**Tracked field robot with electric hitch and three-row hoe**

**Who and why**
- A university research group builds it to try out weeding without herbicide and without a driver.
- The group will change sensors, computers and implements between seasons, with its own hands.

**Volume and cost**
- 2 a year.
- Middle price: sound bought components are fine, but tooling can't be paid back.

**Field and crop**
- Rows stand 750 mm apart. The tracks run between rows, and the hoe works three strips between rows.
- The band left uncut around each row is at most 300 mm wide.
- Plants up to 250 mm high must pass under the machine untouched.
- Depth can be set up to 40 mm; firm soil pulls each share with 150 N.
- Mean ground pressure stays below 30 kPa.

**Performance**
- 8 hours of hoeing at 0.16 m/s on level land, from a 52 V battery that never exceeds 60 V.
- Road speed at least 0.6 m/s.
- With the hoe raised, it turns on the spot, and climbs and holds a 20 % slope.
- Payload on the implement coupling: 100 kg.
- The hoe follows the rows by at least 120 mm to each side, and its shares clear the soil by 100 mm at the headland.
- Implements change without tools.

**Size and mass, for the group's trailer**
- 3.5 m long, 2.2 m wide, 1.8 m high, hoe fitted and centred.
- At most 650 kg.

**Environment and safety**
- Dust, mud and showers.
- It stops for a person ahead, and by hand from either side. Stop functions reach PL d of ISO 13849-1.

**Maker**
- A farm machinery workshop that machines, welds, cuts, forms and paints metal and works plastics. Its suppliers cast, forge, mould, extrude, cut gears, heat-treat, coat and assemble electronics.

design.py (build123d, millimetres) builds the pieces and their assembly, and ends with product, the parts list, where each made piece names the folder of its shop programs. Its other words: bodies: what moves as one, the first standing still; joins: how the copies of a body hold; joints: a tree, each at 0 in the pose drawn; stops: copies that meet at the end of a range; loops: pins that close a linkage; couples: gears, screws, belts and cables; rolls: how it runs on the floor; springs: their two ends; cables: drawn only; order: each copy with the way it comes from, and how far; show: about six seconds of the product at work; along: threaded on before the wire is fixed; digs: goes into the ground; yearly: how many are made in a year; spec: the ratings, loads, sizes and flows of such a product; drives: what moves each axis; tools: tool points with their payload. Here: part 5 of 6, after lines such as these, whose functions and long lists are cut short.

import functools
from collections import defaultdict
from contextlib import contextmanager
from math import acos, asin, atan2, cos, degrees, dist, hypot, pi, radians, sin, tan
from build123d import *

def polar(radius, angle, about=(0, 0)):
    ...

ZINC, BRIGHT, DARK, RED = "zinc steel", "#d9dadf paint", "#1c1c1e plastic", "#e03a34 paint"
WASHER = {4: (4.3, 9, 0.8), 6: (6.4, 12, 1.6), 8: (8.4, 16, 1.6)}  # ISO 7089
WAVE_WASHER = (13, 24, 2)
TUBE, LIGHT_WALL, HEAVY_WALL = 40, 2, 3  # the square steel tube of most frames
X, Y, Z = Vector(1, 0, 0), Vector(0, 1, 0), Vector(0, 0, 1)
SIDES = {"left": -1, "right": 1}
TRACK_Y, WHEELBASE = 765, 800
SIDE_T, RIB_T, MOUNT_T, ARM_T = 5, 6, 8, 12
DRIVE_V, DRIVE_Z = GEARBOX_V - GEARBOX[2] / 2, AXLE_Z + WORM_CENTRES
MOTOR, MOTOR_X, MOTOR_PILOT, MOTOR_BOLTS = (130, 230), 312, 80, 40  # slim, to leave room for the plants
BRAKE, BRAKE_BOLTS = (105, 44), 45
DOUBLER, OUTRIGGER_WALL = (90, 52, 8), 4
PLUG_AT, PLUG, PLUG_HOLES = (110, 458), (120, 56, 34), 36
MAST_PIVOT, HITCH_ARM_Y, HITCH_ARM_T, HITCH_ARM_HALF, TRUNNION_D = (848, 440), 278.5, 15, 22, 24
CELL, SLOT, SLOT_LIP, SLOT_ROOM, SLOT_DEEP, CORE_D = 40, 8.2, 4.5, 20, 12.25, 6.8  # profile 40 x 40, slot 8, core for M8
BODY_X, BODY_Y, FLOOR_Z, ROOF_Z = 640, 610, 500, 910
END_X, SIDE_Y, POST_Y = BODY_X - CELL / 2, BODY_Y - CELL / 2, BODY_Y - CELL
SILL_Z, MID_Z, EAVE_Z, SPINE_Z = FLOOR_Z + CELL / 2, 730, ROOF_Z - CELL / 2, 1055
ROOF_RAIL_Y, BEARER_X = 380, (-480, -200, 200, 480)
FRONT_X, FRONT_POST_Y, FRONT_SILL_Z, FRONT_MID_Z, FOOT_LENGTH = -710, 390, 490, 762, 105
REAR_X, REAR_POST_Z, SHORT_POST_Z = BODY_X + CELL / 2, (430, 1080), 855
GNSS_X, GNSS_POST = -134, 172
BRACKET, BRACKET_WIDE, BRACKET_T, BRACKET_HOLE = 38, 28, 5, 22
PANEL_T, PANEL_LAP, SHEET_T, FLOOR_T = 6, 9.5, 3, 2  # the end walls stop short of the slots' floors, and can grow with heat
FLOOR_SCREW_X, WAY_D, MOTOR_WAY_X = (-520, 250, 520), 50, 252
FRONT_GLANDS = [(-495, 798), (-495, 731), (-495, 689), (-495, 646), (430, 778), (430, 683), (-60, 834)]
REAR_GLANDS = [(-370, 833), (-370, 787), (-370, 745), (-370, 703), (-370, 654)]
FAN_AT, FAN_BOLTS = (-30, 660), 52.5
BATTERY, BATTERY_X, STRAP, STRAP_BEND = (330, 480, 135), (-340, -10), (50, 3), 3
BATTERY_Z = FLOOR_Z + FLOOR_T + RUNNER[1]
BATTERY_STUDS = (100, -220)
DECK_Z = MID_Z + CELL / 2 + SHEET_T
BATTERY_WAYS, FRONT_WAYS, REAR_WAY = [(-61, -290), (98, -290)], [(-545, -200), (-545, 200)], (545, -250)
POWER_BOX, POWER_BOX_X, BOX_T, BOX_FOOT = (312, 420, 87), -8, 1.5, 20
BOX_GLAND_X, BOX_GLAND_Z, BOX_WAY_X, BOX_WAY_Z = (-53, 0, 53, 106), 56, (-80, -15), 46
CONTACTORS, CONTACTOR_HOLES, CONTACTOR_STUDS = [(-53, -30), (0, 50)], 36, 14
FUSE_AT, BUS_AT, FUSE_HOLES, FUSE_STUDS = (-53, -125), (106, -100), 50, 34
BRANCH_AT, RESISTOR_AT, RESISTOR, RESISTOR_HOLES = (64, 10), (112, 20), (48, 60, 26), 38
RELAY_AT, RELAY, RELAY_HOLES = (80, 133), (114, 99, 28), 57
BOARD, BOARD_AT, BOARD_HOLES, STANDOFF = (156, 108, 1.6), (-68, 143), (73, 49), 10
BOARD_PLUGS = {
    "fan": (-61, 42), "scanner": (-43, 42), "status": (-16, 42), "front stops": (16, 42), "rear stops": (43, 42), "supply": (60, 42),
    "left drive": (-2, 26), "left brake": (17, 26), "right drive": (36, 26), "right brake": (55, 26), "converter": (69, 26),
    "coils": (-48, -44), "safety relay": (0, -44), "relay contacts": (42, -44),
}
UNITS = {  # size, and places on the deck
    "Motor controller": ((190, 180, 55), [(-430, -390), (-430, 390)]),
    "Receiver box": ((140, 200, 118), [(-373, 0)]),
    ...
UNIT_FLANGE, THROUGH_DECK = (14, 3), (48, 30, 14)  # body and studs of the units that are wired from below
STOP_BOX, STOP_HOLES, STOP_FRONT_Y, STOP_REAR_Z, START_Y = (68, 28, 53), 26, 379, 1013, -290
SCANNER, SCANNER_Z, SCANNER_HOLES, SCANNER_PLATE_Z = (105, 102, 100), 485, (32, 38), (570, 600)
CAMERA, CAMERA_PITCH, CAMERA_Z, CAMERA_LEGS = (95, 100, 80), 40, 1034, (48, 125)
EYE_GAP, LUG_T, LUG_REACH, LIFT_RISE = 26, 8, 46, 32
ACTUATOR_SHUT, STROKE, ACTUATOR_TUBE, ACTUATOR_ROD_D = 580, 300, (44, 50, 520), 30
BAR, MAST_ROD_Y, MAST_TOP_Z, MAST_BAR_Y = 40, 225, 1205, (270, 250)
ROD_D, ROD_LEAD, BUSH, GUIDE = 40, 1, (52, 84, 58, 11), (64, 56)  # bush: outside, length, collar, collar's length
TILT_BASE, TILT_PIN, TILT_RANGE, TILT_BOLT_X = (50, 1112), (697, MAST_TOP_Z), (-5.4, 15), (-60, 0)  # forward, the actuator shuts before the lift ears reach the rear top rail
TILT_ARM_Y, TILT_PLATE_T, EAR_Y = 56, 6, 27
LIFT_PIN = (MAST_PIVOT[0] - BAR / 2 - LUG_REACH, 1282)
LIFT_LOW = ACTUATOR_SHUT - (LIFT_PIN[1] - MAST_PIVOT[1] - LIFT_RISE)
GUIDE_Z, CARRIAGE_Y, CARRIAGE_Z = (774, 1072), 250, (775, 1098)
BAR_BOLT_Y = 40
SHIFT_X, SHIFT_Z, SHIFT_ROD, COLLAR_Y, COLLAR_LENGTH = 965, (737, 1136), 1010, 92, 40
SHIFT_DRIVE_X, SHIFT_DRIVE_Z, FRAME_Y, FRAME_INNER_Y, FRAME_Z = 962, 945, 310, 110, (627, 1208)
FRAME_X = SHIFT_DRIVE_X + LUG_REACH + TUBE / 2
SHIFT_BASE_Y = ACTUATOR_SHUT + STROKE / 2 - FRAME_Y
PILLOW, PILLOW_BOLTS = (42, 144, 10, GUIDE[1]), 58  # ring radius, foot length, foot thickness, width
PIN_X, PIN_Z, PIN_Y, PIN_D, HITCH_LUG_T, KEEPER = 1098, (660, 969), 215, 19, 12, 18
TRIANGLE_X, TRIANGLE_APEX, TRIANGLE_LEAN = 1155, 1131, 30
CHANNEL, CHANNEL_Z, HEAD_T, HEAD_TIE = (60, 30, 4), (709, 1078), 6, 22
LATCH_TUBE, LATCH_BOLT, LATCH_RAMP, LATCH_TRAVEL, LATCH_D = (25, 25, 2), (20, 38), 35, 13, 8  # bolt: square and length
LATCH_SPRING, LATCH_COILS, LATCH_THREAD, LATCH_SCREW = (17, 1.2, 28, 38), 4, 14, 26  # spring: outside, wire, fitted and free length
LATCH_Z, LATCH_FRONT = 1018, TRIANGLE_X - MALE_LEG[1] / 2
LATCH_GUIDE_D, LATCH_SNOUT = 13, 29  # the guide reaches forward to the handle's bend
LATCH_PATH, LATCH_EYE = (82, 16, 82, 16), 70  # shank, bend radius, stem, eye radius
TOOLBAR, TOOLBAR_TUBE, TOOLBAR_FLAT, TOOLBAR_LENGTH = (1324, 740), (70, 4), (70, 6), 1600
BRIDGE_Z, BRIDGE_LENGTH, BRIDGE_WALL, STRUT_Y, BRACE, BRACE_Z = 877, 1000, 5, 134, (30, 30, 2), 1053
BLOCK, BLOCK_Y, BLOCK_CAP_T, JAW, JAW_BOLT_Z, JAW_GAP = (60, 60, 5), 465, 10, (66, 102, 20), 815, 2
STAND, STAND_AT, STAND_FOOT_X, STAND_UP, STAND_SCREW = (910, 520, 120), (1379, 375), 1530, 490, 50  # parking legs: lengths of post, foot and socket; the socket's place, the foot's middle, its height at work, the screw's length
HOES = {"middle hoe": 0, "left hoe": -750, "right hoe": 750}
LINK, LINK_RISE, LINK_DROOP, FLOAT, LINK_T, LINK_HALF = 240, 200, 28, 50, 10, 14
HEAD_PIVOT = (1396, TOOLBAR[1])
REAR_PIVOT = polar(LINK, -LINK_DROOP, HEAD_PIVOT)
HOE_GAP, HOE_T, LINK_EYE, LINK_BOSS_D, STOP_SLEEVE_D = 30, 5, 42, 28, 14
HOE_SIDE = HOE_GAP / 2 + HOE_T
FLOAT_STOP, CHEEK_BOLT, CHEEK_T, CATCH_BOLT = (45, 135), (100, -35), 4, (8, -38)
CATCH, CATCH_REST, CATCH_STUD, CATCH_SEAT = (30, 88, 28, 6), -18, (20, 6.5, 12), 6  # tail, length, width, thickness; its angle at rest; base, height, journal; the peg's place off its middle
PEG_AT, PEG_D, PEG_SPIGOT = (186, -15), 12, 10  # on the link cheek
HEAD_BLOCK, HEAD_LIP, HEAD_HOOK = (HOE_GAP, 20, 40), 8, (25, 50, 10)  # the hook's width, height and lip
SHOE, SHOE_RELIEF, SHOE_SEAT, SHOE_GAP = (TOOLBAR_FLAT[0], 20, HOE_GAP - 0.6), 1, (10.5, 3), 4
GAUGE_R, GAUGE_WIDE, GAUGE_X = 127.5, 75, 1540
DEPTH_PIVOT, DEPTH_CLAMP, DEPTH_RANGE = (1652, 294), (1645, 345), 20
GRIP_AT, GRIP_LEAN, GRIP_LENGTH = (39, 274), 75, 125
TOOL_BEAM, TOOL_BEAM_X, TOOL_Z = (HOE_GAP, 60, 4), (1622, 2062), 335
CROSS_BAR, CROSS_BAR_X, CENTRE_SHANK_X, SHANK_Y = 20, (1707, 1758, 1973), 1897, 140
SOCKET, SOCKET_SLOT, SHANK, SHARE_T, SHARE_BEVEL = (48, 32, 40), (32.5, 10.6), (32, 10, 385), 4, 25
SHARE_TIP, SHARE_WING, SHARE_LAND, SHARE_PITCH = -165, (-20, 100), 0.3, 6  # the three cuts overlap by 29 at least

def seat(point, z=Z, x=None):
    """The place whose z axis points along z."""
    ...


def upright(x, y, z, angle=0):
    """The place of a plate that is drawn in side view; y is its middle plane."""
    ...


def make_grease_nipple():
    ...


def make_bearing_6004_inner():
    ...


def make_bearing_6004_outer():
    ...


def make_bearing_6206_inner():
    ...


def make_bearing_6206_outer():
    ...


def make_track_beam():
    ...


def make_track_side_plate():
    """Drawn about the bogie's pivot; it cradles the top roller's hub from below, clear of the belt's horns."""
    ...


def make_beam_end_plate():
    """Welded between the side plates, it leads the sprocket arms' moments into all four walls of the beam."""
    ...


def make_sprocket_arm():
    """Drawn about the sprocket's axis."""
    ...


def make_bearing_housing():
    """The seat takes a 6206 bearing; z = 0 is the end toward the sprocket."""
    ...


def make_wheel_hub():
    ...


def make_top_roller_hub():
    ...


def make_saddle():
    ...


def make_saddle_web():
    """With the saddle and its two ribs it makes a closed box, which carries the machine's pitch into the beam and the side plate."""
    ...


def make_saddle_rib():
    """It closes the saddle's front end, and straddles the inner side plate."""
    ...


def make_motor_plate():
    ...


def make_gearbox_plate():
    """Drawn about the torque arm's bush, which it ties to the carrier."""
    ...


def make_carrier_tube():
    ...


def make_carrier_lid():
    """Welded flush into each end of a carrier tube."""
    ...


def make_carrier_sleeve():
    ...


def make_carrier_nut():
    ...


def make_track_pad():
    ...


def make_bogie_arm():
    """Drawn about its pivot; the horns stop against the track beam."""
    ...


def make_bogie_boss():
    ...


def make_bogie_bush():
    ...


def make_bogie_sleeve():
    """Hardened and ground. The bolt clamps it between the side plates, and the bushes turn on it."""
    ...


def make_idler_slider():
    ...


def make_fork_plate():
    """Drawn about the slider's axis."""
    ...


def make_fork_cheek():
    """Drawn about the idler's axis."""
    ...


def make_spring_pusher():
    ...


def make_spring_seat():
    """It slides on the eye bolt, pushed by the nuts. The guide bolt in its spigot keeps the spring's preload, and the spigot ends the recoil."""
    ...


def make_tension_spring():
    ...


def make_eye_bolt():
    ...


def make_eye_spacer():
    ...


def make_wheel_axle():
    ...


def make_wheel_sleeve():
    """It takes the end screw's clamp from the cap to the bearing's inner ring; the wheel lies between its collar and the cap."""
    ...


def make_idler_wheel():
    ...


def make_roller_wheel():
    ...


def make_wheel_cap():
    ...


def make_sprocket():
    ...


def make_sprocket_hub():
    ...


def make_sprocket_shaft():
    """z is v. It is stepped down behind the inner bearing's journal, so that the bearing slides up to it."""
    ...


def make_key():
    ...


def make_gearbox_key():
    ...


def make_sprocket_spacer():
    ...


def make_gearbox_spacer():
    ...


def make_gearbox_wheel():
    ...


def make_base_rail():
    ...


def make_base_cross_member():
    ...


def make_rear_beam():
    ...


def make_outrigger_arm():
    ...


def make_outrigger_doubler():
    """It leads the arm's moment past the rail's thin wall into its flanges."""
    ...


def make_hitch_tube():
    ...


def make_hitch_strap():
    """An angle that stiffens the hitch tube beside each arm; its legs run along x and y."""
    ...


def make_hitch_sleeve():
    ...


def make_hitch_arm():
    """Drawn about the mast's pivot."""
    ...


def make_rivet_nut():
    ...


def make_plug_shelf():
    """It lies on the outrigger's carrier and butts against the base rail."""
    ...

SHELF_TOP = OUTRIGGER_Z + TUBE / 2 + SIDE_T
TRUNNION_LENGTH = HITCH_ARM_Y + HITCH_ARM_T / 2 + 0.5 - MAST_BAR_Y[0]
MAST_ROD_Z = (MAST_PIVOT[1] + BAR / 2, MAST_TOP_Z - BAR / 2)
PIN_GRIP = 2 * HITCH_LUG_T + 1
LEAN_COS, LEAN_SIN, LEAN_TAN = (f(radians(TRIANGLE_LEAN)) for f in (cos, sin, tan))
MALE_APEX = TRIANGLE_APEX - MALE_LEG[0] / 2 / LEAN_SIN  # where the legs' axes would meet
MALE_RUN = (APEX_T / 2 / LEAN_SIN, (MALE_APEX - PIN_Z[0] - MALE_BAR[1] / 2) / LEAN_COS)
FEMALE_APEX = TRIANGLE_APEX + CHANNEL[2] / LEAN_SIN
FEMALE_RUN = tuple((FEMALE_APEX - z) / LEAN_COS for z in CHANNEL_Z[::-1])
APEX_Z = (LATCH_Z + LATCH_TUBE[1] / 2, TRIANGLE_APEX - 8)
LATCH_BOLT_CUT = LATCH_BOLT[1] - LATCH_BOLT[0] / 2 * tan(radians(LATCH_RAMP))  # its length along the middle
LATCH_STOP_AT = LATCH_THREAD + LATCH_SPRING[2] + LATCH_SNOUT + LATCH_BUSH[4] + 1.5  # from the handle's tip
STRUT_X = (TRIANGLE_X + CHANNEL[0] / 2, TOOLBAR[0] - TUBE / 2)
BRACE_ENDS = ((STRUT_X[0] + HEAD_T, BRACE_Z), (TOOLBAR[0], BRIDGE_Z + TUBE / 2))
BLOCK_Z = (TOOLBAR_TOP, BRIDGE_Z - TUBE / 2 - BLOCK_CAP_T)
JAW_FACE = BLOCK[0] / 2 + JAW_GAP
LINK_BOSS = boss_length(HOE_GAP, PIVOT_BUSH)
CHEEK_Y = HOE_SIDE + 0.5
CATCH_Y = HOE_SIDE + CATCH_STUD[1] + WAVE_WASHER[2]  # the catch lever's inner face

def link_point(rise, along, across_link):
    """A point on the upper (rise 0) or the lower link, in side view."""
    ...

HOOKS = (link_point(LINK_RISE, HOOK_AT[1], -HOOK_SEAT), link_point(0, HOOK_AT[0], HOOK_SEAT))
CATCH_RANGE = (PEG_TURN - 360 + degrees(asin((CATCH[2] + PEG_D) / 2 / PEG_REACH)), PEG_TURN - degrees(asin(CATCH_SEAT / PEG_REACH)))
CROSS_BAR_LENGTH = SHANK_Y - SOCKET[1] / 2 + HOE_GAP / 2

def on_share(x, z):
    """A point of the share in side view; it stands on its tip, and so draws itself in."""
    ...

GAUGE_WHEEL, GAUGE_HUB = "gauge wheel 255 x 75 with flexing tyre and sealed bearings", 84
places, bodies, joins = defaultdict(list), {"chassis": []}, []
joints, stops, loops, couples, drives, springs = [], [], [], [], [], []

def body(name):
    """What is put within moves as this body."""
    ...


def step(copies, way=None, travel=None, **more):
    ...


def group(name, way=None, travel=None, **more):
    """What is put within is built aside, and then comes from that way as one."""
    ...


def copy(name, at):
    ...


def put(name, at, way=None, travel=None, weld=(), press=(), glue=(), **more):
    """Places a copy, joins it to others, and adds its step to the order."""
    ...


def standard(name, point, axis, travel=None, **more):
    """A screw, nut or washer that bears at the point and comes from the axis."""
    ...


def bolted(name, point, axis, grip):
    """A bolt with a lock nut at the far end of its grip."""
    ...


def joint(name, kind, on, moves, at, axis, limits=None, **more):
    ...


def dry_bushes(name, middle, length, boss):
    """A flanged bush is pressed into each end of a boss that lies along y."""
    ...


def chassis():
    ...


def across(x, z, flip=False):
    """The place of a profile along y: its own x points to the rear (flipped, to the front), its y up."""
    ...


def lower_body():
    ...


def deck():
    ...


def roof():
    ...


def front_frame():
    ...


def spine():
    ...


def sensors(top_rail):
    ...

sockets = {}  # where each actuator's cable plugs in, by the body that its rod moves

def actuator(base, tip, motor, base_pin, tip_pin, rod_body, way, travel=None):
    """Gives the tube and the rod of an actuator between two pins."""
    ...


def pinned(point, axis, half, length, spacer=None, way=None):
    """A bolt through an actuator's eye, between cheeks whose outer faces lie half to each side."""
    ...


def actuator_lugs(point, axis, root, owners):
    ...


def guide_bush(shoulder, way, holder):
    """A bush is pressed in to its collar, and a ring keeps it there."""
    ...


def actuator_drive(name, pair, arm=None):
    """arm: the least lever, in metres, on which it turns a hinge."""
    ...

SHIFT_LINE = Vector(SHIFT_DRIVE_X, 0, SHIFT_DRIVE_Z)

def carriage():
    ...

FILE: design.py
def mast():
    x, lift_base = MAST_PIVOT[0], Vector(LIFT_PIN[0], 0, MAST_PIVOT[1] + LIFT_RISE)
    lift_tip = Vector(LIFT_PIN[0], 0, LIFT_PIN[1])
    with body("mast"):
        with group("mast", X, 200):
            with group("mast foot"):
                bar = put("Mast foot bar", across(*MAST_PIVOT))
                for s in (-1, 1):
                    put("Lift lug", upright(*(lift_base + Y * (s * (EYE_GAP + LUG_T) / 2))), -X, weld=[bar])
            for s in (-1, 1):
                put("Mast rod", seat((x, s * MAST_ROD_Y, sum(MAST_ROD_Z) / 2)), Z)
                standard("Locking bolt M16x70", (x, s * MAST_ROD_Y, MAST_PIVOT[1] - BAR / 2), -Z)
            lift = actuator(lift_base, lift_tip, -Y, Y, Y, "carriage", -X, 150)
            pinned(lift_base, -Y, EYE_GAP / 2 + LUG_T, 65)
            carriage()
            with group("mast head", Z, 130):
                bar = put("Mast head bar", across(x, MAST_TOP_Z))
                for s in (-1, 1):
                    put("Tilt arm", upright(TILT_PIN[0], s * TILT_ARM_Y, TILT_PIN[1]), -X, weld=[bar])
                    put("Head sleeve", seat((x, s * MAST_ROD_Y, MAST_TOP_Z - BAR / 2)), Z, weld=[bar])
                    put("Head cap", upright(x, s * (MAST_BAR_Y[1] + SHEET_T / 2), MAST_TOP_Z), Y * s, weld=[bar])
            for s in (-1, 1):
                standard("Locking bolt M16x70", (x, s * MAST_ROD_Y, MAST_TOP_Z + BAR / 2), Z)
                for z in (MAST_PIVOT[1], MAST_TOP_Z):
                    bolted("Hex bolt M8x50", (x + BAR / 2, s * BAR_BOLT_Y, z), X, BAR)
            with body("carriage"):
                pinned(lift_tip, -Y, EAR_Y + LUG_T / 2, 80, "Lift spacer", Z)
        for out in (-Y, Y):
            put("Trunnion", seat(Vector(x, 0, MAST_PIVOT[1]) + out * MAST_BAR_Y[0], out), out, 30)
            standard("Locking bolt M12x45", Vector(x, 0, MAST_PIVOT[1]) + out * (MAST_BAR_Y[0] + TRUNNION_LENGTH + 4), out)
    joint("tilt", "hinge", "chassis", "mast", (x, 0, MAST_PIVOT[1]), Y, TILT_RANGE)
    joint("lift", "slide", "mast", "carriage", (x, 0, GUIDE_Z[0]), Z, (LIFT_LOW, LIFT_LOW + STROKE))
    actuator_drive("lift", lift)


def tilt_drive():
    base, tip = Vector(TILT_BASE[0], 0, TILT_BASE[1]), Vector(TILT_PIN[0], 0, TILT_PIN[1])
    line, half = (tip - base).normalized(), CELL / 2 + TILT_PLATE_T
    for out in (-Y, Y):
        put("Tilt bracket", upright(*(base + out * (half - TILT_PLATE_T / 2))), out)
    for x in TILT_BOLT_X:
        bolted("Hex bolt M8x65", (TILT_BASE[0] + x, -half, SPINE_Z), -Y, 2 * half)
    with body("tilt actuator"):
        pair = actuator(base, tip, line.cross(Y), Y, Y, "tilt rod", Z)
    pinned(base, -Y, half, 70, "Bracket spacer", Z)
    with body("mast"):
        pinned(tip, -Y, TILT_ARM_Y + LUG_T / 2, 140, "Tilt spacer", Z)
    joint("tilt cradle", "hinge", "chassis", "tilt actuator", base, Y)
    joint("tilt stroke", "slide", "tilt actuator", "tilt rod", tip, line, (ACTUATOR_SHUT - (tip - base).length, ACTUATOR_SHUT + STROKE - (tip - base).length))
    loops.append({"between": ["tilt rod", "mast"], "at": list(tip), "axis": list(Y)})
    actuator_drive("tilt", pair, 0.75)


HITCH_PINS = [(Vector(PIN_X, -PIN_Y, PIN_Z[0]), -Y), (Vector(PIN_X, PIN_Y, PIN_Z[0]), Y), (Vector(PIN_X, 6.5, PIN_Z[1]), -Y)]  # middle of the frame's lug, and the pin's side


def shift_frame():
    base, tip = SHIFT_LINE + Y * SHIFT_BASE_Y, SHIFT_LINE - Y * FRAME_Y
    with body("carriage"):
        for z in SHIFT_Z:
            put("Shift rod", seat((SHIFT_X, 0, z), Y), -Y, 650)
            way = Z * (1 if z > SHIFT_DRIVE_Z else -1)
            for s in (-1, 1):
                standard("Locking screw M8x16", Vector(SHIFT_X, s * COLLAR_Y, z) + way * (ROD_D / 2 + 16), way)
        pair = actuator(base, tip, Z, Z, Z, "shift frame", X)
        pinned(base, -Z, EYE_GAP / 2 + LUG_T, 65)
    with body("shift frame"):
        blocks = [(Vector(SHIFT_X, s * FRAME_Y, z), Y * s) for s in (-1, 1) for z in SHIFT_Z]
        for k, (middle, out) in enumerate(blocks):
            with group(f"pillow block {k + 1}", out, 240):
                block = put("Pillow block", upright(*middle))
                guide_bush(middle + out * (PILLOW[3] / 2), out, block)
        with group("shift frame", X):
            studs = [put("Frame stud", seat((FRAME_X, s * FRAME_INNER_Y, sum(FRAME_Z) / 2)), Z if s > 0 else None) for s in (-1, 1)]
            middle_bar = put("Frame mid bar", across(FRAME_X, PIN_Z[1]), X, weld=studs)
            bars = [put("Frame bar", across(FRAME_X, z - way * TUBE / 2), Z * way, weld=studs) for z, way in zip(FRAME_Z, (-1, 1))]
            uprights = [put("Frame upright", seat((FRAME_X, s * FRAME_Y, sum(FRAME_Z) / 2)), Y * s, weld=bars) for s in (-1, 1)]
            actuator_lugs(tip, Z, X, uprights[:1])
            for middle, out in blocks:
                for end in (-1, 1):
                    put("Frame sleeve", seat((FRAME_X - TUBE / 2, middle.Y, middle.Z + end * PILLOW_BOLTS), X), X, weld=[uprights[out.Y > 0]])
            for (middle, _), owner in zip(HITCH_PINS, (bars[0], bars[0], middle_bar)):
                put("Frame lug", upright(*middle, 180), X, weld=[owner])
        for middle, _ in blocks:
            for end in (-1, 1):
                bolted("Cap screw M10x65", Vector(FRAME_X - TUBE / 2 - PILLOW[2], middle.Y, middle.Z + end * PILLOW_BOLTS), -X, TUBE + PILLOW[2])
        pinned(tip, Z, EYE_GAP / 2 + LUG_T, 65)
    joint("side shift", "slide", "carriage", "shift frame", (SHIFT_X, 0, SHIFT_Z[0]), Y, (-STROKE / 2, STROKE / 2))
    actuator_drive("side shift", pair)


def leg_place(apex, run, s, channel=False):
    """The place of a triangle's leg on side s, whose ends lie so far down from the apex."""
    up, inward = Vector(0, -s * LEAN_SIN, LEAN_COS), Vector(0, -s * LEAN_COS, -LEAN_SIN)
    return seat(Vector(TRIANGLE_X, 0, apex) - up * (sum(run) / 2), up, inward.cross(up) if channel else inward)


def latch():
    """A sprung bolt in the triangle's apex; the headstock pushes it back as it comes down, and the handle frees it again."""
    at = lambda x: Vector(LATCH_FRONT + x, 0, LATCH_Z)
    tail = LATCH_SPRING[2]
    with group("latch", -X, 72):
        with body("latch"):
            handle = put("Latch pin", seat(at(tail + LATCH_THREAD), Z, -X))
            pin = put("Latch stop", seat(at(tail + LATCH_THREAD - LATCH_STOP_AT) - Y * 8, Y), -Y, 25, press=[handle])
        with group("latch cover", X, 80):
            flag = put("Latch flag", seat(at(-CHEEK_T / 2), X, Y))
            guide = put("Latch guide", seat(at(-LATCH_SNOUT), X), X, weld=[flag])
            bush = put("Latch bush", seat(at(-LATCH_SNOUT), -X), -X, 15, press=[guide])
        spring = put("Latch spring", seat(at(0), X), X)
        with body("latch"):
            bolt = put("Latch bolt", seat(at(tail + LATCH_BOLT_CUT / 2), X, -Z), X, 25)  # screwed on with thread lock
    standard("Locking screw M6x16", at(-CHEEK_T) + Z * LATCH_SCREW, -X)
    joint("latch", "slide", "shift frame", "latch", at(tail), -X, (0, LATCH_TRAVEL))
    stops.extend([{"joint": "latch", "at": 0, "between": [pin, bush]}, {"joint": "latch", "at": LATCH_TRAVEL, "between": [bolt, guide]}])
    springs.append({"copy": spring, "from": ["shift frame", list(at(0))], "to": ["latch", list(at(tail))]})
    return {name: [-LATCH_TRAVEL, 0, 0] for name in (handle, pin, bolt)}


def coupling_triangle():
    """Gives the way that the latch yields to a headstock."""
    with body("shift frame"):
        with group("coupling triangle", X):
            foot = put("Triangle foot bar", across(TRIANGLE_X, PIN_Z[0]))
            legs = [put("Triangle leg", leg_place(MALE_APEX, MALE_RUN, s), Z, weld=[foot]) for s in (-1, 1)]
            apex = put("Apex plate", upright(TRIANGLE_X, 0, sum(APEX_Z) / 2), X, weld=legs)
            tie = put("Triangle tie", seat((TRIANGLE_X, 0, PIN_Z[1]), Y, Z), X, weld=legs)
            put("Latch tube", seat((TRIANGLE_X, 0, LATCH_Z), X), X, weld=[apex])
            for (middle, out), owner in zip(HITCH_PINS, (foot, foot, tie)):
                put("Triangle lug", upright(*(middle + out * (HITCH_LUG_T + 1))), -X, weld=[owner])
            drawn_back = latch()
        for k, (middle, out) in enumerate(HITCH_PINS):
            face = middle + out * (PIN_GRIP - HITCH_LUG_T / 2)
            with group(f"hitch pin {k + 1}", out):
                pin = put("Hitch pin", seat(face, out, Z))
                put("Pin flag", upright(*(face + out * (SIDE_T / 2))), out, weld=[pin])
            standard("Locking screw M6x16", face + out * SIDE_T - Z * KEEPER, out)
    return drawn_back


# ================================================================ assembly: implement
def hoe_tool(label, x, y, out, way):
    """A shank with its share, pushed up into the socket at x, y and clamped from out."""
    y -= out.Y * (SOCKET_SLOT[1] - SHANK[1]) / 2
    with group(label, way, 110):
        dx, dz = on_share(0, 0)
        share = put("Sweep share", Pos(x + dx, y, dz) * Rot(0, -SHARE_PITCH, 0))
        put("Hoe shank", upright(x, y, 0), Z, weld=[share])
    standard("Locking bolt M10x16", Vector(x, y, TOOL_Z) + out * (SHANK[1] / 2 + 16), out)


def hoe_leg(unit, row):
    """The rear frame with its tools, depth lever and gauge wheel."""
    at = lambda point, y=0: Vector(point[0], row + y, point[1])
    socket = lambda x, y, out, owner: put("Shank socket", seat((x, row + y, TOOL_Z), Z, out.cross(Z)), out, weld=[owner])
    with body(f"{unit} leg") as leg:
        with group(f"{unit} leg frame"):
            beam = put("Tool beam", seat((sum(TOOL_BEAM_X) / 2, row, TOOL_Z), X, Y))
            for x in CROSS_BAR_X:
                put("Weld nut", seat((x, row, TOOL_Z + TOOL_BEAM[1] / 2)), Z, weld=[beam])
            put("Lever sleeve", seat(at(DEPTH_CLAMP, -HOE_GAP / 2), Y), -Y)
            for s in (-1, 1):
                put("Leg plate", upright(*at(REAR_PIVOT, s * (HOE_SIDE - HOE_T / 2))), Y * s, weld=[beam])
            socket(CENTRE_SHANK_X, (HOE_GAP + SOCKET[1]) / 2, Y, beam)
        for x, s in zip(CROSS_BAR_X, (-1, 1)):
            with group(f"{unit} cross bar {s:+}", Y * s):
                bar = put("Cross bar", seat((x, row + s * (CROSS_BAR_LENGTH - HOE_GAP) / 2, TOOL_Z - 0.2), Y, (X + Z).normalized()))
                socket(x, s * SHANK_Y, Y * s, bar)
            hoe_tool(f"{unit} tool {s:+}", x, row + s * SHANK_Y, Y * s, -Z)
        for x in CROSS_BAR_X:
            standard("Locking bolt M8x25", (x, row, TOOL_Z - 0.2 + hypot(CROSS_BAR, CROSS_BAR) / 2 + 25), Z)
        hoe_tool(f"{unit} middle tool", CENTRE_SHANK_X, row + (HOE_GAP + SOCKET[1]) / 2, Y, -Z)
        put("Lever sleeve", seat(at(DEPTH_PIVOT, -HOE_GAP / 2), Y), -Z)
    axle = at((GAUGE_X, GAUGE_R), HOE_SIDE)
    with body(f"{unit} lever") as lever, group(lever, Y, 40):
        arm = put("Depth lever", upright(*at(DEPTH_PIVOT, HOE_SIDE + LINK_T / 2)))
        up = Vector(cos(radians(GRIP_LEAN)), 0, sin(radians(GRIP_LEAN)))
        put("Lever grip", seat(at((DEPTH_PIVOT[0] + GRIP_AT[0], DEPTH_PIVOT[1] + GRIP_AT[1]), HOE_SIDE + LINK_T / 2), up, Y.cross(up)), up, 120, glue=[arm])
        hub = copy("Gauge hub", seat(axle, -Y))
        with body(f"{unit} wheel") as wheel:
            tyre = copy("Gauge tyre", seat(axle, -Y))
            step([hub, copy("Gauge rim", seat(axle, -Y)), tyre], -Y)
        bolted("Hex bolt M12x110", axle - Y * GAUGE_HUB, -Y, GAUGE_HUB + LINK_T)
    with body(leg):
        bolted("Hex bolt M12x65", at(DEPTH_PIVOT, -HOE_SIDE), -Y, 2 * HOE_SIDE + LINK_T + 0.1)
        bolt, nut = bolted("Hex bolt M12x65", at(DEPTH_CLAMP, -HOE_SIDE), -Y, 2 * HOE_SIDE + LINK_T)
    joint(f"{unit} depth", "hinge", leg, lever, at(DEPTH_PIVOT), Y, (0, DEPTH_RANGE), holds_by=[nut, arm])
    stops.extend({"joint": f"{unit} depth", "at": angle, "between": [arm, bolt]} for angle in (0, DEPTH_RANGE))
    joint(wheel, "hinge", lever, wheel, axle, -Y)
    return leg


def hoe_catch(unit, row, leg, peg):
    at = lambda y: Vector(REAR_PIVOT[0] + CATCH_BOLT[0], row + y, REAR_PIVOT[1] + CATCH_BOLT[1])
    outside = CATCH_Y + CATCH[3]
    with body(leg):
        put("Catch stud", seat(at(-HOE_SIDE), -Y), -Y)
        washer = put("Wave washer", seat(at(WAVE_WASHER[2] - CATCH_Y), -Y), -Y)
        with body(f"{unit} catch") as name:
            lever = put("Catch lever", upright(*at(-CATCH_Y - CATCH[3] / 2), CATCH_REST), -Y)
        standard("Washer M8", at(-outside), -Y)
        standard("Lock nut M8", at(-HOE_GAP / 2), Y, 12)
        standard("Hex bolt M8x35", at(-outside - WASHER[8][2]), -Y)
    joint(name, "hinge", leg, name, at(-CATCH_Y), -Y, CATCH_RANGE, holds_by=[washer, lever], after={f"{unit} float": FLOAT})
    stops.extend({"joint": name, "at": angle, "between": [lever, peg]} for angle in CATCH_RANGE)


def hoe_unit(unit, row):
    at = lambda point, y=0, drop=0: Vector(point[0], row + y, point[1] - drop)
    ledge = TOOLBAR[1] - TOOLBAR_TUBE[0] / 2  # the top of the toolbar's lower flat
    sole = ledge - TOOLBAR_FLAT[1] - SHOE[1]
    block = (TOOLBAR[0], sole - SHOE_GAP - HEAD_BLOCK[1] / 2)
    hook = (TOOLBAR[0] + HEAD_LIP - (TOOLBAR_FLAT[0] + HEAD_HOOK[0]) / 2, ledge + HEAD_HOOK[2] - HEAD_HOOK[1] / 2)
    pivot_bolt = lambda point, drop: bolted("Hex bolt M12x55", at(point, -HOE_SIDE, drop), -Y, 2 * HOE_SIDE)
    with group(unit, Y if row > 0 else -Y, 850 if row == 0 else 250):
        leg = hoe_leg(unit, row)
        links = {}
        for which, drop in (("Upper", 0), ("Lower", LINK_RISE)):
            with body(f"{unit} {which.lower()} link") as name, group(name, -X):
                with group(f"{name} frame"):
                    links[which] = put(f"{which} link", upright(*at(HEAD_PIVOT, 0, drop), -LINK_DROOP))
                    bosses = [put("Link boss", seat(at(point, -LINK_BOSS / 2, drop), Y), -Y, 30, weld=[links[which]]) for point in (HEAD_PIVOT, REAR_PIVOT)]
                for point, boss, owner in zip((HEAD_PIVOT, REAR_PIVOT), bosses, ("shift frame", leg)):
                    dry_bushes("Pivot bush", at(point, 0, drop), LINK_BOSS, boss)
                    with body(owner):
                        put("Pivot sleeve", seat(at(point, -HOE_GAP / 2, drop), Y), -Y, 35)
            with body(leg):
                pivot_bolt(REAR_PIVOT, drop)
        with body("shift frame"):
            stop = put("Stop sleeve", seat(at(polar(*FLOAT_STOP, HEAD_PIVOT), -HOE_GAP / 2, LINK_RISE), Y), -Y)
            with group(f"{unit} head", -X, 120):
                cheek_at = lambda s: upright(*at(HEAD_PIVOT, s * (HOE_SIDE - HOE_T / 2)))
                first = put("Head plate", cheek_at(-1))
                spacers = [put("Head block", seat(at(block), X, Y), Y, weld=[first]), put("Head hook", upright(*at(hook)), Y, weld=[first])]
                put("Head plate", cheek_at(1), Y, weld=spacers)
                put("Head shoe", upright(*at((TOOLBAR[0], sole + SHOE[1] / 2))), X, 140)
            pivot_bolt(HEAD_PIVOT, LINK_RISE)
            bolted("Hex bolt M10x55", at(polar(*FLOAT_STOP, HEAD_PIVOT), -HOE_SIDE, LINK_RISE), -Y, 2 * HOE_SIDE)
        with body(f"{unit} upper link"):
            spring = put("Hoe spring", seat(at(HOOKS[0]), at(HOOKS[1]) - at(HOOKS[0]), Y), -Y)
            bolt = link_point(0, *CHEEK_BOLT)
            put("Cheek spacer", seat(at(bolt, -LINK_T / 2), -Y), -Y)
            with group(f"{unit} cheek", -Y):
                cheek = put("Link cheek", upright(*at(HEAD_PIVOT, -CHEEK_Y - CHEEK_T / 2), -LINK_DROOP))
                peg = put("Catch peg", seat(at(link_point(0, *PEG_AT), -CHEEK_Y - CHEEK_T), -Y), -Y, weld=[cheek])
            bolted("Hex bolt M8x40", at(bolt, -CHEEK_Y - CHEEK_T), -Y, CHEEK_Y + CHEEK_T + LINK_T / 2)
        with body("shift frame"):
            put("Cheek collar", seat(at(HEAD_PIVOT, -HOE_SIDE), -Y), -Y)
            bolted("Hex bolt M12x60", at(HEAD_PIVOT, -HOE_SIDE - CHEEK_T - 1), -Y, 2 * HOE_SIDE + CHEEK_T + 1)
        hoe_catch(unit, row, leg, peg)
    with body("shift frame"):
        standard("Locking screw M10x30", (block[0], row, sole + SHOE_SEAT[1] - 30), -Z)
    upper, lower = f"{unit} upper link", f"{unit} lower link"
    joint(f"{unit} float", "hinge", "shift frame", lower, at(HEAD_PIVOT, 0, LINK_RISE), -Y, (0, FLOAT))
    joint(f"{unit} knee", "hinge", lower, leg, at(REAR_PIVOT, 0, LINK_RISE), -Y)
    joint(f"{unit} top link", "hinge", "shift frame", upper, at(HEAD_PIVOT), -Y)
    loops.append({"between": [upper, leg], "at": list(at(REAR_PIVOT)), "axis": list(Y)})
    stops.extend({"joint": f"{unit} float", "at": angle, "between": [links["Lower"], stop]} for angle in (0, FLOAT))
    springs.append({"copy": spring, "from": [lower, list(at(HOOKS[0]))], "to": [upper, list(at(HOOKS[1]))]})


def implement(latch_way):
    face = CHANNEL[0] / 2 + HEAD_T
    with body("shift frame"):
        with group("headstock", Z, 450, aside=latch_way):
            channels = [put("Headstock channel", leg_place(FEMALE_APEX, FEMALE_RUN, s, True), Y if s > 0 else None) for s in (-1, 1)]
            heads = [put(name, seat((TRIANGLE_X + end * (face - HEAD_T / 2), 0, LATCH_Z), X, Y), X * end, weld=channels) for name, end in (("Headstock tie", -1), ("Headstock plate", 1))]
            struts = [put("Headstock strut", seat((sum(STRUT_X) / 2, s * STRUT_Y, BRIDGE_Z), X), X, weld=[channel]) for s, channel in zip((-1, 1), channels)]
            bridge = put("Headstock bridge", across(TOOLBAR[0], BRIDGE_Z), X, weld=struts)
            top, foot = (Vector(x, 0, z) for x, z in BRACE_ENDS)
            put("Headstock brace", seat((top + foot) / 2, foot - top, (foot - top).cross(Y).normalized()), (X + Z).normalized(), weld=[heads[1], bridge])
            for s in (-1, 1):
                cap = put("Clamp cap", seat((TOOLBAR[0], s * BLOCK_Y, BLOCK_Z[1] + BLOCK_CAP_T / 2)), -Z, weld=[bridge])
                put("Clamp block", seat((TOOLBAR[0], s * BLOCK_Y, sum(BLOCK_Z) / 2)), -Z, weld=[cap])
                spacer = put("Stand plate", seat((STAND_AT[0] - (TUBE + HITCH_ARM_T) / 2, s * STAND_AT[1], BRIDGE_Z), X, Y), X, weld=[bridge])
                socket = put("Stand socket", seat((STAND_AT[0], s * STAND_AT[1], BRIDGE_Z), Z, X * s), X, weld=[spacer])
                put("Weld nut", seat((STAND_AT[0], s * (STAND_AT[1] - TUBE / 2), BRIDGE_Z), Y * -s), Y * -s, weld=[socket])
        with group("toolbar", -Z):
            tube = put("Toolbar tube", across(*TOOLBAR))
            for way in (-1, 1):
                put("Toolbar flat", across(TOOLBAR[0], TOOLBAR[1] + way * (TOOLBAR_TUBE[0] + TOOLBAR_FLAT[1]) / 2), Z * way, weld=[tube])
        for s in (-1, 1):
            middle = Vector(TOOLBAR[0], s * BLOCK_Y, JAW_BOLT_Z)
            for way in (-X, X):
                put("Clamp jaw", seat(middle + way * JAW_FACE, -way, Z.cross(-way)), way)
            bolted("Hex bolt M12x120", middle + X * (JAW_FACE + JAW[2]), X, 2 * (JAW_FACE + JAW[2]))
    for unit, row in HOES.items():
        hoe_unit(unit, row)
    with body("shift frame"):
        wall = STAND_AT[1] + TUBE / 2 - OUTRIGGER_WALL  # the screw presses the post against the socket's outer wall
        for side, s in SIDES.items():
            x, y = STAND_AT[0], s * (wall - BRACE[0] / 2)
            with group(f"{side} stand", -Z, 640):
                foot = put("Stand foot", seat((STAND_FOOT_X, y, STAND_UP + BRACE[1] / 2), X, Y))
                put("Stand post", seat((x, y, STAND_UP + BRACE[1] + STAND[0] / 2), Z, X * s), Z, weld=[foot])
            put("Stand screw", seat((x, s * (wall - BRACE[2] - STAND_SCREW), BRIDGE_Z), Y * -s), Y * -s)


chassis()
lower_body()
deck()
roof()
front_top_rail = front_frame()
spine()
camera_middle = sensors(front_top_rail)
mast()
tilt_drive()
shift_frame()
implement(coupling_triangle())

# ================================================================ wiring
def stations(name, d, points):
    """A cable's way on one body: straight between the points, bent to a little over three diameters."""
    points = [Vector(p) for p in points]
    ways = [(b - a).normalized() for a, b in zip(points, points[1:])]
    out = [(points[0], ways[0])]
    for corner, before, after in zip(points[1:], ways, ways[1:]):
        reach = 3.3 * d * tan(acos(min(1, before.dot(after))) / 2)
        out += [(corner - before * reach, before), (corner + after * reach, after)]
    return [[name, list(point), list(way)] for point, way in (*out, (points[-1], ways[-1]))]


def cable(d, colour, *points, then=None):
    """A cable along the chassis; then: the moving body that it loops on to, and its way there."""
    onward = stations(then[0], d, then[1:]) if then else []
    return {"d": d, "finish": f"{colour} rubber", "through": stations("chassis", d, points) + onward}


PLUG_TOP = DECK_Z + STANDOFF + BOARD[2] + 9  # where the leads leave the stop board's plugs


def on_board(plug):
    return POWER_BOX_X + BOARD_AT[0] + BOARD_PLUGS[plug][0], BOARD_AT[1] + BOARD_PLUGS[plug][1]


def from_board(plug, dx, dz, way=0):
    """From a plug of the stop board out through one of the power box's two grommets, so far off its middle."""
    (x, y), wall, way_x, z = on_board(plug), POWER_BOX[1] / 2, POWER_BOX_X + BOX_WAY_X[way] + dx, DECK_Z + BOX_WAY_Z + dz
    return [(x, y, PLUG_TOP), (x, y, DECK_Z + 74), (way_x, wall - 75, DECK_Z + 74), (way_x, wall - 75, z), (way_x, wall + 30, z)]

def power_cables():
    lug, level, low = BATTERY_Z + BATTERY[2] + 8, DECK_Z + BOX_GLAND_Z, DECK_Z + 9
    (plus_1, minus_1), (plus_2, minus_2) = [(x - BATTERY_STUDS[0], x + BATTERY_STUDS[0]) for x in BATTERY_X]
    pole = BATTERY_STUDS[1]
    g1, g2, g3, g4 = (POWER_BOX_X + x for x in BOX_GLAND_X)
    (_, k1), (_, k2), way = *CONTACTORS, BATTERY_WAYS[0][1]
    flat = lambda z, *points: [(*p, z) for p in points]
    [(switch, studs_y)], [(socket, _)] = UNITS["Isolator"][1], UNITS["Charge socket"][1]
    under, apart = DECK_Z - THROUGH_DECK[1] - 12, THROUGH_DECK[2]
    out = [
        cable(11, "red", *flat(lug, (plus_1, pole - 11), (plus_1, -310), (plus_2, -310), (plus_2, pole - 11))),
        cable(11, "black", *flat(lug, (minus_1, pole + 11), (minus_1, -150), (minus_2, -150), (minus_2, pole + 11))),
        cable(11, "red", *flat(lug, (plus_2, pole + 11), (plus_2, -150)), *flat(under, (switch - apart, 0), (switch - apart, studs_y - 5))),
        cable(6, "red", *flat(under, (switch - apart, studs_y + 15), (switch - apart, studs_y + 42), (socket - apart, studs_y + 42), (socket - apart, studs_y + 5))),
        cable(6, "black", *flat(under + 4, (socket + apart, studs_y - 5), (minus_2, pole)), (minus_2, pole, lug + 6)),
        cable(11, "red", *flat(under, (switch + apart, studs_y - 5), (g1, 0), (g1, way - 4)), *flat(level, (g1, way - 4), (g1, FUSE_AT[1] - FUSE_STUDS - 5))),
        cable(11, "black", *flat(lug, (minus_2, pole - 11), (minus_2, way)), *flat(level, (g4, way), (g4, BUS_AT[1] - FUSE_STUDS - 5))),
        cable(11, "red", *flat(level, (g1, FUSE_AT[1] + FUSE_STUDS + 5), (g1, k1 - CONTACTOR_STUDS - 5))),
        cable(11, "red", *flat(level, (g1, k1 + CONTACTOR_STUDS + 5), (g1, k2 + CONTACTOR_STUDS), (g2 - 5, k2 + CONTACTOR_STUDS))),
    ]
    (fx, fy), (rx, ry), over = (POWER_BOX_X + BRANCH_AT[0], BRANCH_AT[1]), (POWER_BOX_X + RESISTOR_AT[0], RESISTOR_AT[1]), DECK_Z + 79
    out.append(cable(11, "red", *flat(level, (g2 + 4.6, k2 - CONTACTOR_STUDS - 2), (fx - 4.6, fy + 2))))
    for end in (-1, 1):  # the precharge resistor bridges the second contactor
        stud = (g2, k2 + end * CONTACTOR_STUDS)
        out.append(cable(3, "red", (rx + 15, ry + end * 22, DECK_Z + BOX_T + RESISTOR[2]), *flat(over, (rx + 15, ry + end * 22), stud), (*stud, DECK_Z + BOX_T + 62)))
    feeds = {-1: ([(fx - 3.5, fy - FUSE_STUDS - 3.5), (g2, -85)], [(g4 - 5, BUS_AT[1]), (g3, BUS_AT[1])]), 1: ([(fx, fy + FUSE_STUDS + 5), (fx, 80), (g3, 130)], [(g4, BUS_AT[1] + FUSE_STUDS + 5)])}
    for s, (x, y) in zip((-1, 1), UNITS["Motor controller"][1]):
        studs, motor_y = x + 85, s * (TRACK_Y + DRIVE_V)
        for colour, start, lane in zip(("red", "black"), feeds[s], (y - s * 60, y - s * 30)):
            gland = start[-1][0]
            out.append(cable(9, colour, *flat(level, *start, (gland, s * 262)), (gland, lane, low), (studs + 85, lane, low), *flat(level, (studs + 35, lane), (studs, lane))))
            if s < 0:  # looped on to the 24 V converter
                out.append(cable(9, colour, *flat(level + 9, (studs, lane), (studs + 70, lane - 14)), *flat(DECK_Z + 22, (studs + 150, lane - 45), (20, lane - 45), (90, lane - 15), (UNITS["Converter 24"][1][0][0] - 90, lane - 15))))
        plug_y, plug_z = s * PLUG_AT[1], SHELF_TOP + PLUG[2] / 2
        out += [
            cable(18, "black", *flat(level, (studs, y + s * 30), (studs + 40, y + s * 30)), *flat(low + 1, (-220, y + s * 50), (90, plug_y)), *flat(level + 4, (172, plug_y), (MOTOR_WAY_X, plug_y)), *flat(plug_z, (MOTOR_WAY_X, plug_y), (PLUG_AT[0] + PLUG[0] / 2, plug_y))),
            cable(18, "black", *flat(plug_z, (PLUG_AT[0] - PLUG[0] / 2, plug_y), (-12, plug_y)), *flat(DRIVE_Z + 72, (-12, motor_y - s * 30), (MOTOR_X - MOTOR[1], motor_y - s * 30))),
        ]
        hand, over_units = ("right" if s > 0 else "left"), DECK_Z + 72
        out.append(cable(6, "yellow", *from_board(f"{hand} drive", -10, 6 * s, 1), *flat(over_units + 3 * s, (-60, 290), (-225, 290 if s < 0 else y), *[(-225, y)] * (s < 0)), *flat(DECK_Z + 30, (-295, y), (studs + 10, y))))
        brake_lead = [*from_board(f"{hand} brake", 2, 6 * s, 1), *flat(over_units, (20, 290), *[(192, 290)] * (s < 0), (192, plug_y + 14), (MOTOR_WAY_X + 4, plug_y + 14))]
        hall_lead = [*flat(low, (studs + 10, y + s * 65 - 14), (90, plug_y - 14)), *flat(DECK_Z + 35, (200, plug_y - 14), (MOTOR_WAY_X + 4, plug_y - 14))]
        for lead, end in ((brake_lead, (MOTOR_X - MOTOR[1] - 36, motor_y, DRIVE_Z + BRAKE[0] / 2)), (hall_lead, (MOTOR_X - 12, motor_y, DRIVE_Z + MOTOR[0] / 2))):
            side = lead[-1][1]
            out += [
                cable(5, "black", *lead, *flat(plug_z, (MOTOR_WAY_X + 4, side), (PLUG_AT[0] + PLUG[0] / 2, side))),
                cable(5, "black", *flat(plug_z, (PLUG_AT[0] - PLUG[0] / 2, side), (25, side)), *flat(SHELF_TOP - 45, (25, side), end[:2]), end),
            ]
    return out


def signal_cables():
    high, top, back = DECK_Z + 80, SPINE_Z + CELL / 2, FRONT_X + 32
    box_y, way_x, way_z = POWER_BOX[1] / 2, POWER_BOX_X + BOX_WAY_X[0], DECK_Z + BOX_WAY_Z
    coils = on_board("coils")
    bus_x = POWER_BOX_X + BUS_AT[0]
    stop_z, fuse_x, fuse_y = top + STOP_BOX[1] / 2, POWER_BOX_X + FUSE_AT[0], FUSE_AT[1] + FUSE_STUDS
    (left, camera_z), (_, scanner_z), (right, stops_z), (middle, aerial_z) = (FRONT_GLANDS[k] for k in (0, 2, 4, 6))
    rear, rear_z, post = *REAR_GLANDS[4], BODY_Y + STOP_BOX[1] / 2
    plugs, field_z = (FRONT_X - CELL / 2 - BRACKET_T - 40, -25), FRONT_GLANDS[3][1]
    relay_x, [converter], [distributor] = POWER_BOX_X + RELAY_AT[0] - 48, UNITS["Converter 24"][1], UNITS["Distributor"][1]
    return [
        *(cable(7, "yellow", (*on_board(plug), PLUG_TOP), (*on_board(plug), DECK_Z + z), (relay_x, y, DECK_Z + z), (relay_x, y, DECK_Z + BOX_T + RELAY[2]))
          for plug, y, z in (("safety relay", RELAY_AT[1] - 12, 64), ("relay contacts", RELAY_AT[1] - 36, 54))),
        cable(4, "black", *from_board("converter", 12, 0, 1), (182, 255, DECK_Z + 66), (182, -235, DECK_Z + 66), (132, -265, DECK_Z + 40), (132, converter[1] + 38, DECK_Z + 40), (converter[0] - 90, converter[1] + 38, DECK_Z + 40)),
        cable(14, "black", (converter[0] + 90, converter[1] - 35, DECK_Z + 30), (distributor[0] - 35, distributor[1] - 5, DECK_Z + 30)),
        cable(6, "blue", *from_board("scanner", -9, -6), (way_x - 9, 282, way_z - 6), (-260, 282, way_z - 6), (-260, -190, way_z - 6), (-300, -190, high - 15), (FRONT_WAYS[0][0] + 8, -190, high - 15),
              (FRONT_WAYS[0][0] + 8, -190, field_z), (FRONT_WAYS[0][0] + 8, left, field_z), (back, left, field_z), (back, -100, 630), (-730, -60, 625), (plugs[0], -50, 610), (plugs[0], 0, 600), (plugs[0], 0, SCANNER_Z + SCANNER[2] / 2 + 22)),
        *(cable(4, "black", (*coils, PLUG_TOP), (*coils, DECK_Z + 34), (coils[0], y, DECK_Z + 34), (POWER_BOX_X + x - 27, y, DECK_Z + 34)) for x, y in CONTACTORS),
        cable(4, "black", (bus_x + 5, BUS_AT[1], DECK_Z + BOX_GLAND_Z), (bus_x + 35, BUS_AT[1], DECK_Z + 74), (bus_x + 35, 100, DECK_Z + 74), (way_x - 8, 100, DECK_Z + 74), (way_x - 8, box_y - 25, way_z + 11), (way_x - 8, 250, way_z + 11),
              (way_x - 8, 306, high), (196, 306, high), (248, 368, DECK_Z + 25), (310, 368, DECK_Z + 25)),
        cable(4, "red", (fuse_x - 5, fuse_y, DECK_Z + BOX_GLAND_Z), (-148, fuse_y, DECK_Z + 66), (-148, 80, DECK_Z + 72), (way_x, box_y - 25, way_z + 13), (way_x, 250, way_z + 13), (way_x, 300, high), (200, 300, high), (250, 360, DECK_Z + 25), (310, 360, DECK_Z + 25)),
        cable(5, "black", *from_board("supply", -4, -10), (way_x - 4, 290, high + 10), (210, 310, high + 10), (265, 385, DECK_Z + 25), (310, 385, DECK_Z + 25)),
        cable(7, "black", (450, 380, DECK_Z + 25), (545, 380, DECK_Z + 25), (560, 60, DECK_Z + 25), (530, 60, DECK_Z + 25)),
        cable(5, "black", *from_board("status", 12, -4), (way_x + 12, 275, high), (270, 275, high), (270, 70, DECK_Z + 28), (310, 70, DECK_Z + 28)),
        cable(4, "black", *from_board("fan", -13, 2), (way_x - 13, 265, way_z), (-480, 220, way_z), (*FRONT_WAYS[1], way_z), (*FRONT_WAYS[1], 690), (-603, 120, 690), (-603, FAN_AT[0] + 60, 690)),
        cable(6, "yellow", *from_board("front stops", 0, 0), (-200, 275, way_z), (-560, 275, stops_z), (-560, right, stops_z), (back, right, stops_z), (back, right, 960),
              (back + 32, STOP_FRONT_Y, 1030), (back + 32, STOP_FRONT_Y, stop_z), (FRONT_X + 34, STOP_FRONT_Y, stop_z)),
        cable(5, "yellow", (FRONT_X, STOP_FRONT_Y - 34, stop_z), (FRONT_X, 315, stop_z), (FRONT_X - 26, 290, stop_z), (FRONT_X - 24, 250, SPINE_Z), (FRONT_X - 24, -170, SPINE_Z), (FRONT_X - 26, -205, stop_z), (FRONT_X, -230, stop_z), (FRONT_X, START_Y + 34, stop_z)),
        cable(5, "yellow", (FRONT_X, START_Y - 34, stop_z), (FRONT_X, 34 - STOP_FRONT_Y, stop_z)),
        cable(6, "yellow", *from_board("rear stops", 9, 6), (way_x + 9, 262, high + 18), (575, 262, high), (575, -190, high), (REAR_WAY[0], REAR_WAY[1] + 11, high), (REAR_WAY[0], REAR_WAY[1] + 11, rear_z), (REAR_WAY[0], rear, rear_z),
              (REAR_X + 25, rear, rear_z), (REAR_X + 25, -post, rear_z), (REAR_X, -post, 760), (REAR_X, -post, STOP_REAR_Z - 34)),
        cable(5, "yellow", (REAR_X, -post, STOP_REAR_Z + 34), (REAR_X, -post, top + 10), (REAR_X, post, top + 10), (REAR_X, post, STOP_REAR_Z + 34)),
        *(cable(5, "black", (310, s * 90 - 20, DECK_Z + 45), (230, s * 90 - 20, DECK_Z + 45), (185, s * 170, DECK_Z + 93), (-200, s * 170, DECK_Z + 93), (-400, s * 240, DECK_Z + 30), (-400, s * 300, DECK_Z + 30)) for s in (-1, 1)),
        cable(5, "black", (530, -110, DECK_Z + 40), (555, -110, DECK_Z + 40), (555, -200, DECK_Z + 40), (370, -280, DECK_Z + 40), (370, distributor[1] + 35, DECK_Z + 40), (distributor[0] - 35, distributor[1] + 35, DECK_Z + 40)),
        cable(4, "black", (310, 0, DECK_Z + 14), (BEARER_X[2] + UNITS["Inertial unit"][0][0] / 2, 0, DECK_Z + 14)),
        cable(5, "blue", (530, 0, DECK_Z + 40), (555, 0, DECK_Z + 40), (555, 0, DECK_Z + 90), (484, 0, DECK_Z + 90)),
        cable(5, "black", (310, 30, DECK_Z + 50), (230, 30, DECK_Z + 50), (190, 30, DECK_Z + 96), (-303, 30, DECK_Z + 96)),
        cable(6, "black", (336, -40, DECK_Z + 96), (-220, -40, DECK_Z + 96), (-300, -270, high + 10), (-565, -270, high), (-565, left, camera_z), (back, left, camera_z), (back, -110, 830),
              (camera_middle.X, -110, camera_middle.Z), (camera_middle.X, -CAMERA[1] / 2, camera_middle.Z)),
        cable(6, "black", (336, -20, DECK_Z + 96), (-240, -20, DECK_Z + 96), (-290, -200, high), (*FRONT_WAYS[0], high), (*FRONT_WAYS[0], scanner_z), (FRONT_WAYS[0][0], left, scanner_z), (back, left, scanner_z), (back, -100, 660),
              (*plugs, 640), (*plugs, SCANNER_Z + SCANNER[2] / 2 + 22)),
        cable(5, "yellow", (-443, middle + 3, aerial_z), (back, middle + 3, aerial_z), (back, middle + 3, 980), (-650, -45, top + 6), (-600, -8, top + 4), (-290, -8, top + 4), (GNSS_X - 55, 0, 1170), (GNSS_X - 55, 0, top + GNSS_POST + 35)),
        cable(4, "black", (-443, middle - 3.5, aerial_z), (back + 6, middle - 3.5, aerial_z), (back + 6, middle - 3.5, 1000), (-630, -75, top + 12), (-630, 0, top + 12), (FRONT_X + 42, 0, top + 8)),
    ]


def actuator_cables():
    """Behind their glands the lift and side shift cables hang in free loops, each over 200 longer than the hitch can draw out."""
    (y, tilt_z), (_, shift_z), _, (_, lift_z), _ = REAR_GLANDS
    (tilt, along), (lift, _), (shift, _) = (sockets[name] for name in ("tilt rod", "carriage", "shift frame"))
    out, level = END_X + 45, DECK_Z + 34
    return [
        cable(10, "black", (470, y - 40, level), (505, y - 40, level), (575, y, tilt_z), (out + 60, y, tilt_z), (out + 60, -200, 1000), (out + 35, -130, 1120),
              then=("tilt actuator", tilt + along * 110 - Y * 45, tilt + along * 40, tilt)),
        cable(10, "black", (470, y, shift_z), (out + 75, y, shift_z), (out + 75, y + 10, 600), (out + 85, -245, 600), (out + 95, -225, 700), then=("carriage", shift + Vector(-170, -230, 40), shift + Vector(-100, -200, 0), shift - Y * 130, shift)),
        cable(10, "black", (470, y + 30, level), (520, y + 30, level), (REAR_WAY[0], REAR_WAY[1] - 6, level), (REAR_WAY[0], REAR_WAY[1] - 6, lift_z), (REAR_WAY[0], y, lift_z), (out + 52, y, lift_z),
              (out + 52, y + 25, 575), (out + 58, -205, 575), (out + 64, -190, 680),
              then=("mast", lift + Vector(-15, -130, 75), lift + Z * 75, lift)),
    ]


def latch_tag():
    """A short pull cord hangs on the handle's eye, and is drawn forward along the bolt."""
    eye = Vector(LATCH_FRONT + LATCH_SPRING[2] + LATCH_THREAD - LATCH_PATH[0] - LATCH_PATH[1] - LATCH_D / 2, 0, LATCH_Z + LATCH_PATH[1] + LATCH_PATH[2])
    return [{"d": 3, "finish": "grey rubber", "through": stations("latch", 3, [eye, eye - X * 12, eye - Vector(45, 0, 45)])}]


def pin_chains():
    """A light chain keeps each hitch pin with the frame."""
    out = []
    for middle, side in HITCH_PINS:
        flag = middle + side * (PIN_GRIP + (SIDE_T - HITCH_LUG_T) / 2) - Z * 55
        bar = Vector(FRAME_X + 10, flag.Y, min(z for z in (FRAME_Z[0], PIN_Z[1] - TUBE / 2) if z > flag.Z))
        out.append({"d": 4, "finish": ZINC, "through": stations("shift frame", 4, [flag, flag - Z * 70, (bar.X + 20, bar.Y, flag.Z - 70), bar + Vector(0, 0, -25), bar])})
    return out


# 52 V, 120 Ah from two fused battery modules with plug-in poles: 35 mm2 through the isolator to the 150 A fuse, and to the negative bus bar.
#   The charge lead (6 mm2) starts at a 40 A fuse on the isolator's battery stud. Nothing on board is over 60 V; the charger is a unit of its own.
# 52 V switched, behind two contactors in series: an 80 A fuse and 16 mm2 to each motor controller (45 A from the battery at most); the left branch
#   also feeds the 24 V converter (31 A). A 47 ohm resistor across the second contactor charges their capacitors (5 mF, to 95 % in 0.7 s) before the computer
#   lets it close. Only their bleeders (under 1 W) hang on it meanwhile: the controllers' logic runs on 12 V, and the converter is enabled with that contactor's coil.
#   Each controller drives its motor (85 A peak on 3 x 16 mm2) and reads its Hall sensors through the blue plug. Its brake output (24 V, 1 A) reaches
#   that plug only by way of the stop board and a contact of the safety relay.
# 24 V, 60 A, switched: 2 x 10 mm2 to the distributor, which gives each actuator (13 A on 2.5 mm2) a 15 A fuse, and the computer's CAN for its built-in driver.
# 12 V, 20 A, from the 10 A branch fuse while the isolator is on: the computer, and the stop board (5 A fuse) with safety relay, contactor coils, controllers' logic,
#   restart receiver, fan and scanner. The computer feeds the inertial unit, the receiver with its antenna and aerial, and the router with the camera,
#   and commands the controllers over CAN.
# Stop circuit, 12 V: two channels run from the safety relay through both break contacts of the four stop buttons. Each then passes two force-guided relays
#   of its own, one held by a watchdog contact of the computer and one by a pulse-tested output of the scanner; computer and scanner read their break contacts back.
#   Either channel, or a short between them or to the supply, opens the safety relay's five contacts: both contactors, the controllers' torque enable, and each
#   brake's lead. So the brakes close whatever voltage is left in the drives. The relay restarts only when the radio receiver's contact is closed and let go,
#   from the hand transmitter (a unit of its own) outside the scanner's field, and only if the mirror contacts show both contactors open.
cables = power_cables() + signal_cables() + actuator_cables() + latch_tag() + pin_chains()

if __name__ == "__main__":
    assembly = Compound(children=[
        *[at * make_base_cross_member() for at in places["Base cross member"]],  # Base cross member
        *[at * make_base_rail() for at in places["Base rail"]],  # Base rail
        *[at * make_outrigger_doubler() for at in places["Outrigger doubler"]],  # Outrigger doubler
        *[at * make_outrigger_arm() for at in places["Outrigger arm"]],  # Outrigger arm
        *[at * make_carrier_tube() for at in places["Carrier tube"]],  # Carrier tube
        *[at * make_carrier_nut() for at in places["Carrier nut"]],  # Carrier nut
        *[at * make_carrier_lid() for at in places["Carrier lid"]],  # Carrier lid
        *[at * make_plug_shelf() for at in places["Plug shelf"]],  # Plug shelf
        *[at * make_rear_beam() for at in places["Rear beam"]],  # Rear beam
        *[at * make_hitch_tube() for at in places["Hitch tube"]],  # Hitch tube
        *[at * make_hitch_arm() for at in places["Hitch arm"]],  # Hitch arm
        *[at * make_hitch_sleeve() for at in places["Hitch sleeve"]],  # Hitch sleeve
        *[at * make_grease_nipple() for at in places["Grease nipple"]],  # Grease nipple
        *[at * make_rivet_nut() for at in places["Rivet nut"]],  # Rivet nut
        *[at * make_hitch_strap() for at in places["Hitch strap"]],  # Hitch strap
        *[at * make_track_beam() for at in places["Track beam"]],  # Track beam
        *[at * make_beam_end_plate() for at in places["Beam end plate"]],  # Beam end plate
        *[at * make_track_side_plate() for at in places["Track side plate"]],  # Track side plate
        *[at * make_sprocket_arm() for at in places["Sprocket arm"]],  # Sprocket arm
        *[at * make_bearing_housing() for at in places["Bearing housing"]],  # Bearing housing
        *[at * make_top_roller_hub() for at in places["Top roller hub"]],  # Top roller hub
        *[at * make_motor_plate() for at in places["Motor plate"]],  # Motor plate
        *[at * make_saddle_rib() for at in places["Saddle rib"]],  # Saddle rib
        *[at * make_saddle() for at in places["Saddle"]],  # Saddle
        *[at * make_saddle_web() for at in places["Saddle web"]],  # Saddle web
        *[at * make_carrier_sleeve() for at in places["Carrier sleeve"]],  # Carrier sleeve
        *[at * make_gearbox_plate() for at in places["Gearbox plate"]],  # Gearbox plate
        *[at * make_track_pad() for at in places["Track pad"]],  # Track pad
        *[at * make_wheel_hub() for at in places["Wheel hub"]],  # Wheel hub
        *[at * make_bogie_arm() for at in places["Bogie arm"]],  # Bogie arm
        *[at * make_bogie_boss() for at in places["Bogie boss"]],  # Bogie boss
        *[at * make_bogie_bush() for at in places["Bogie bush"]],  # Bogie bush
        *[at * make_bogie_sleeve() for at in places["Bogie sleeve"]],  # Bogie sleeve
        *[at * make_wheel_axle() for at in places["Wheel axle"]],  # Wheel axle
        *[at * make_bearing_6004_outer() for at in places["Bearing 6004 outer"]],  # Bearing 6004 outer
        *[at * make_bearing_6004_inner() for at in places["Bearing 6004 inner"]],  # Bearing 6004 inner
        *[at * make_wheel_sleeve() for at in places["Wheel sleeve"]],  # Wheel sleeve
        *[at * make_roller_wheel() for at in places["Roller wheel"]],  # Roller wheel
        *[at * make_wheel_cap() for at in places["Wheel cap"]],  # Wheel cap
        *[at * make_eye_bolt() for at in places["Eye bolt"]],  # Eye bolt
        *[at * make_spring_seat() for at in places["Spring seat"]],  # Spring seat
        *[at * make_eye_spacer() for at in places["Eye spacer"]],  # Eye spacer
        *[at * make_tension_spring() for at in places["Tension spring"]],  # Tension spring
        *[at * make_fork_plate() for at in places["Fork plate"]],  # Fork plate
        *[at * make_idler_slider() for at in places["Idler slider"]],  # Idler slider
        *[at * make_spring_pusher() for at in places["Spring pusher"]],  # Spring pusher
        *[at * make_fork_cheek() for at in places["Fork cheek"]],  # Fork cheek
        *[at * make_idler_wheel() for at in places["Idler wheel"]],  # Idler wheel
        *[at * make_sprocket_hub() for at in places["Sprocket hub"]],  # Sprocket hub
        *[at * make_sprocket() for at in places["Sprocket"]],  # Sprocket
        *[at * make_sprocket_shaft() for at in places["Sprocket shaft"]],  # Sprocket shaft
        *[at * make_key() for at in places["Key"]],  # Key
        *[at * make_sprocket_spacer() for at in places["Sprocket spacer"]],  # Sprocket spacer
        *[at * make_bearing_6206_outer() for at in places["Bearing 6206 outer"]],  # Bearing 6206 outer
        *[at * make_bearing_6206_inner() for at in places["Bearing 6206 inner"]],  # Bearing 6206 inner
        *[at * make_gearbox_spacer() for at in places["Gearbox spacer"]],  # Gearbox spacer
        *[at * make_gearbox_key() for at in places["Gearbox key"]],  # Gearbox key
        *[at * make_gearbox_wheel() for at in places["Gearbox wheel"]],  # Gearbox wheel
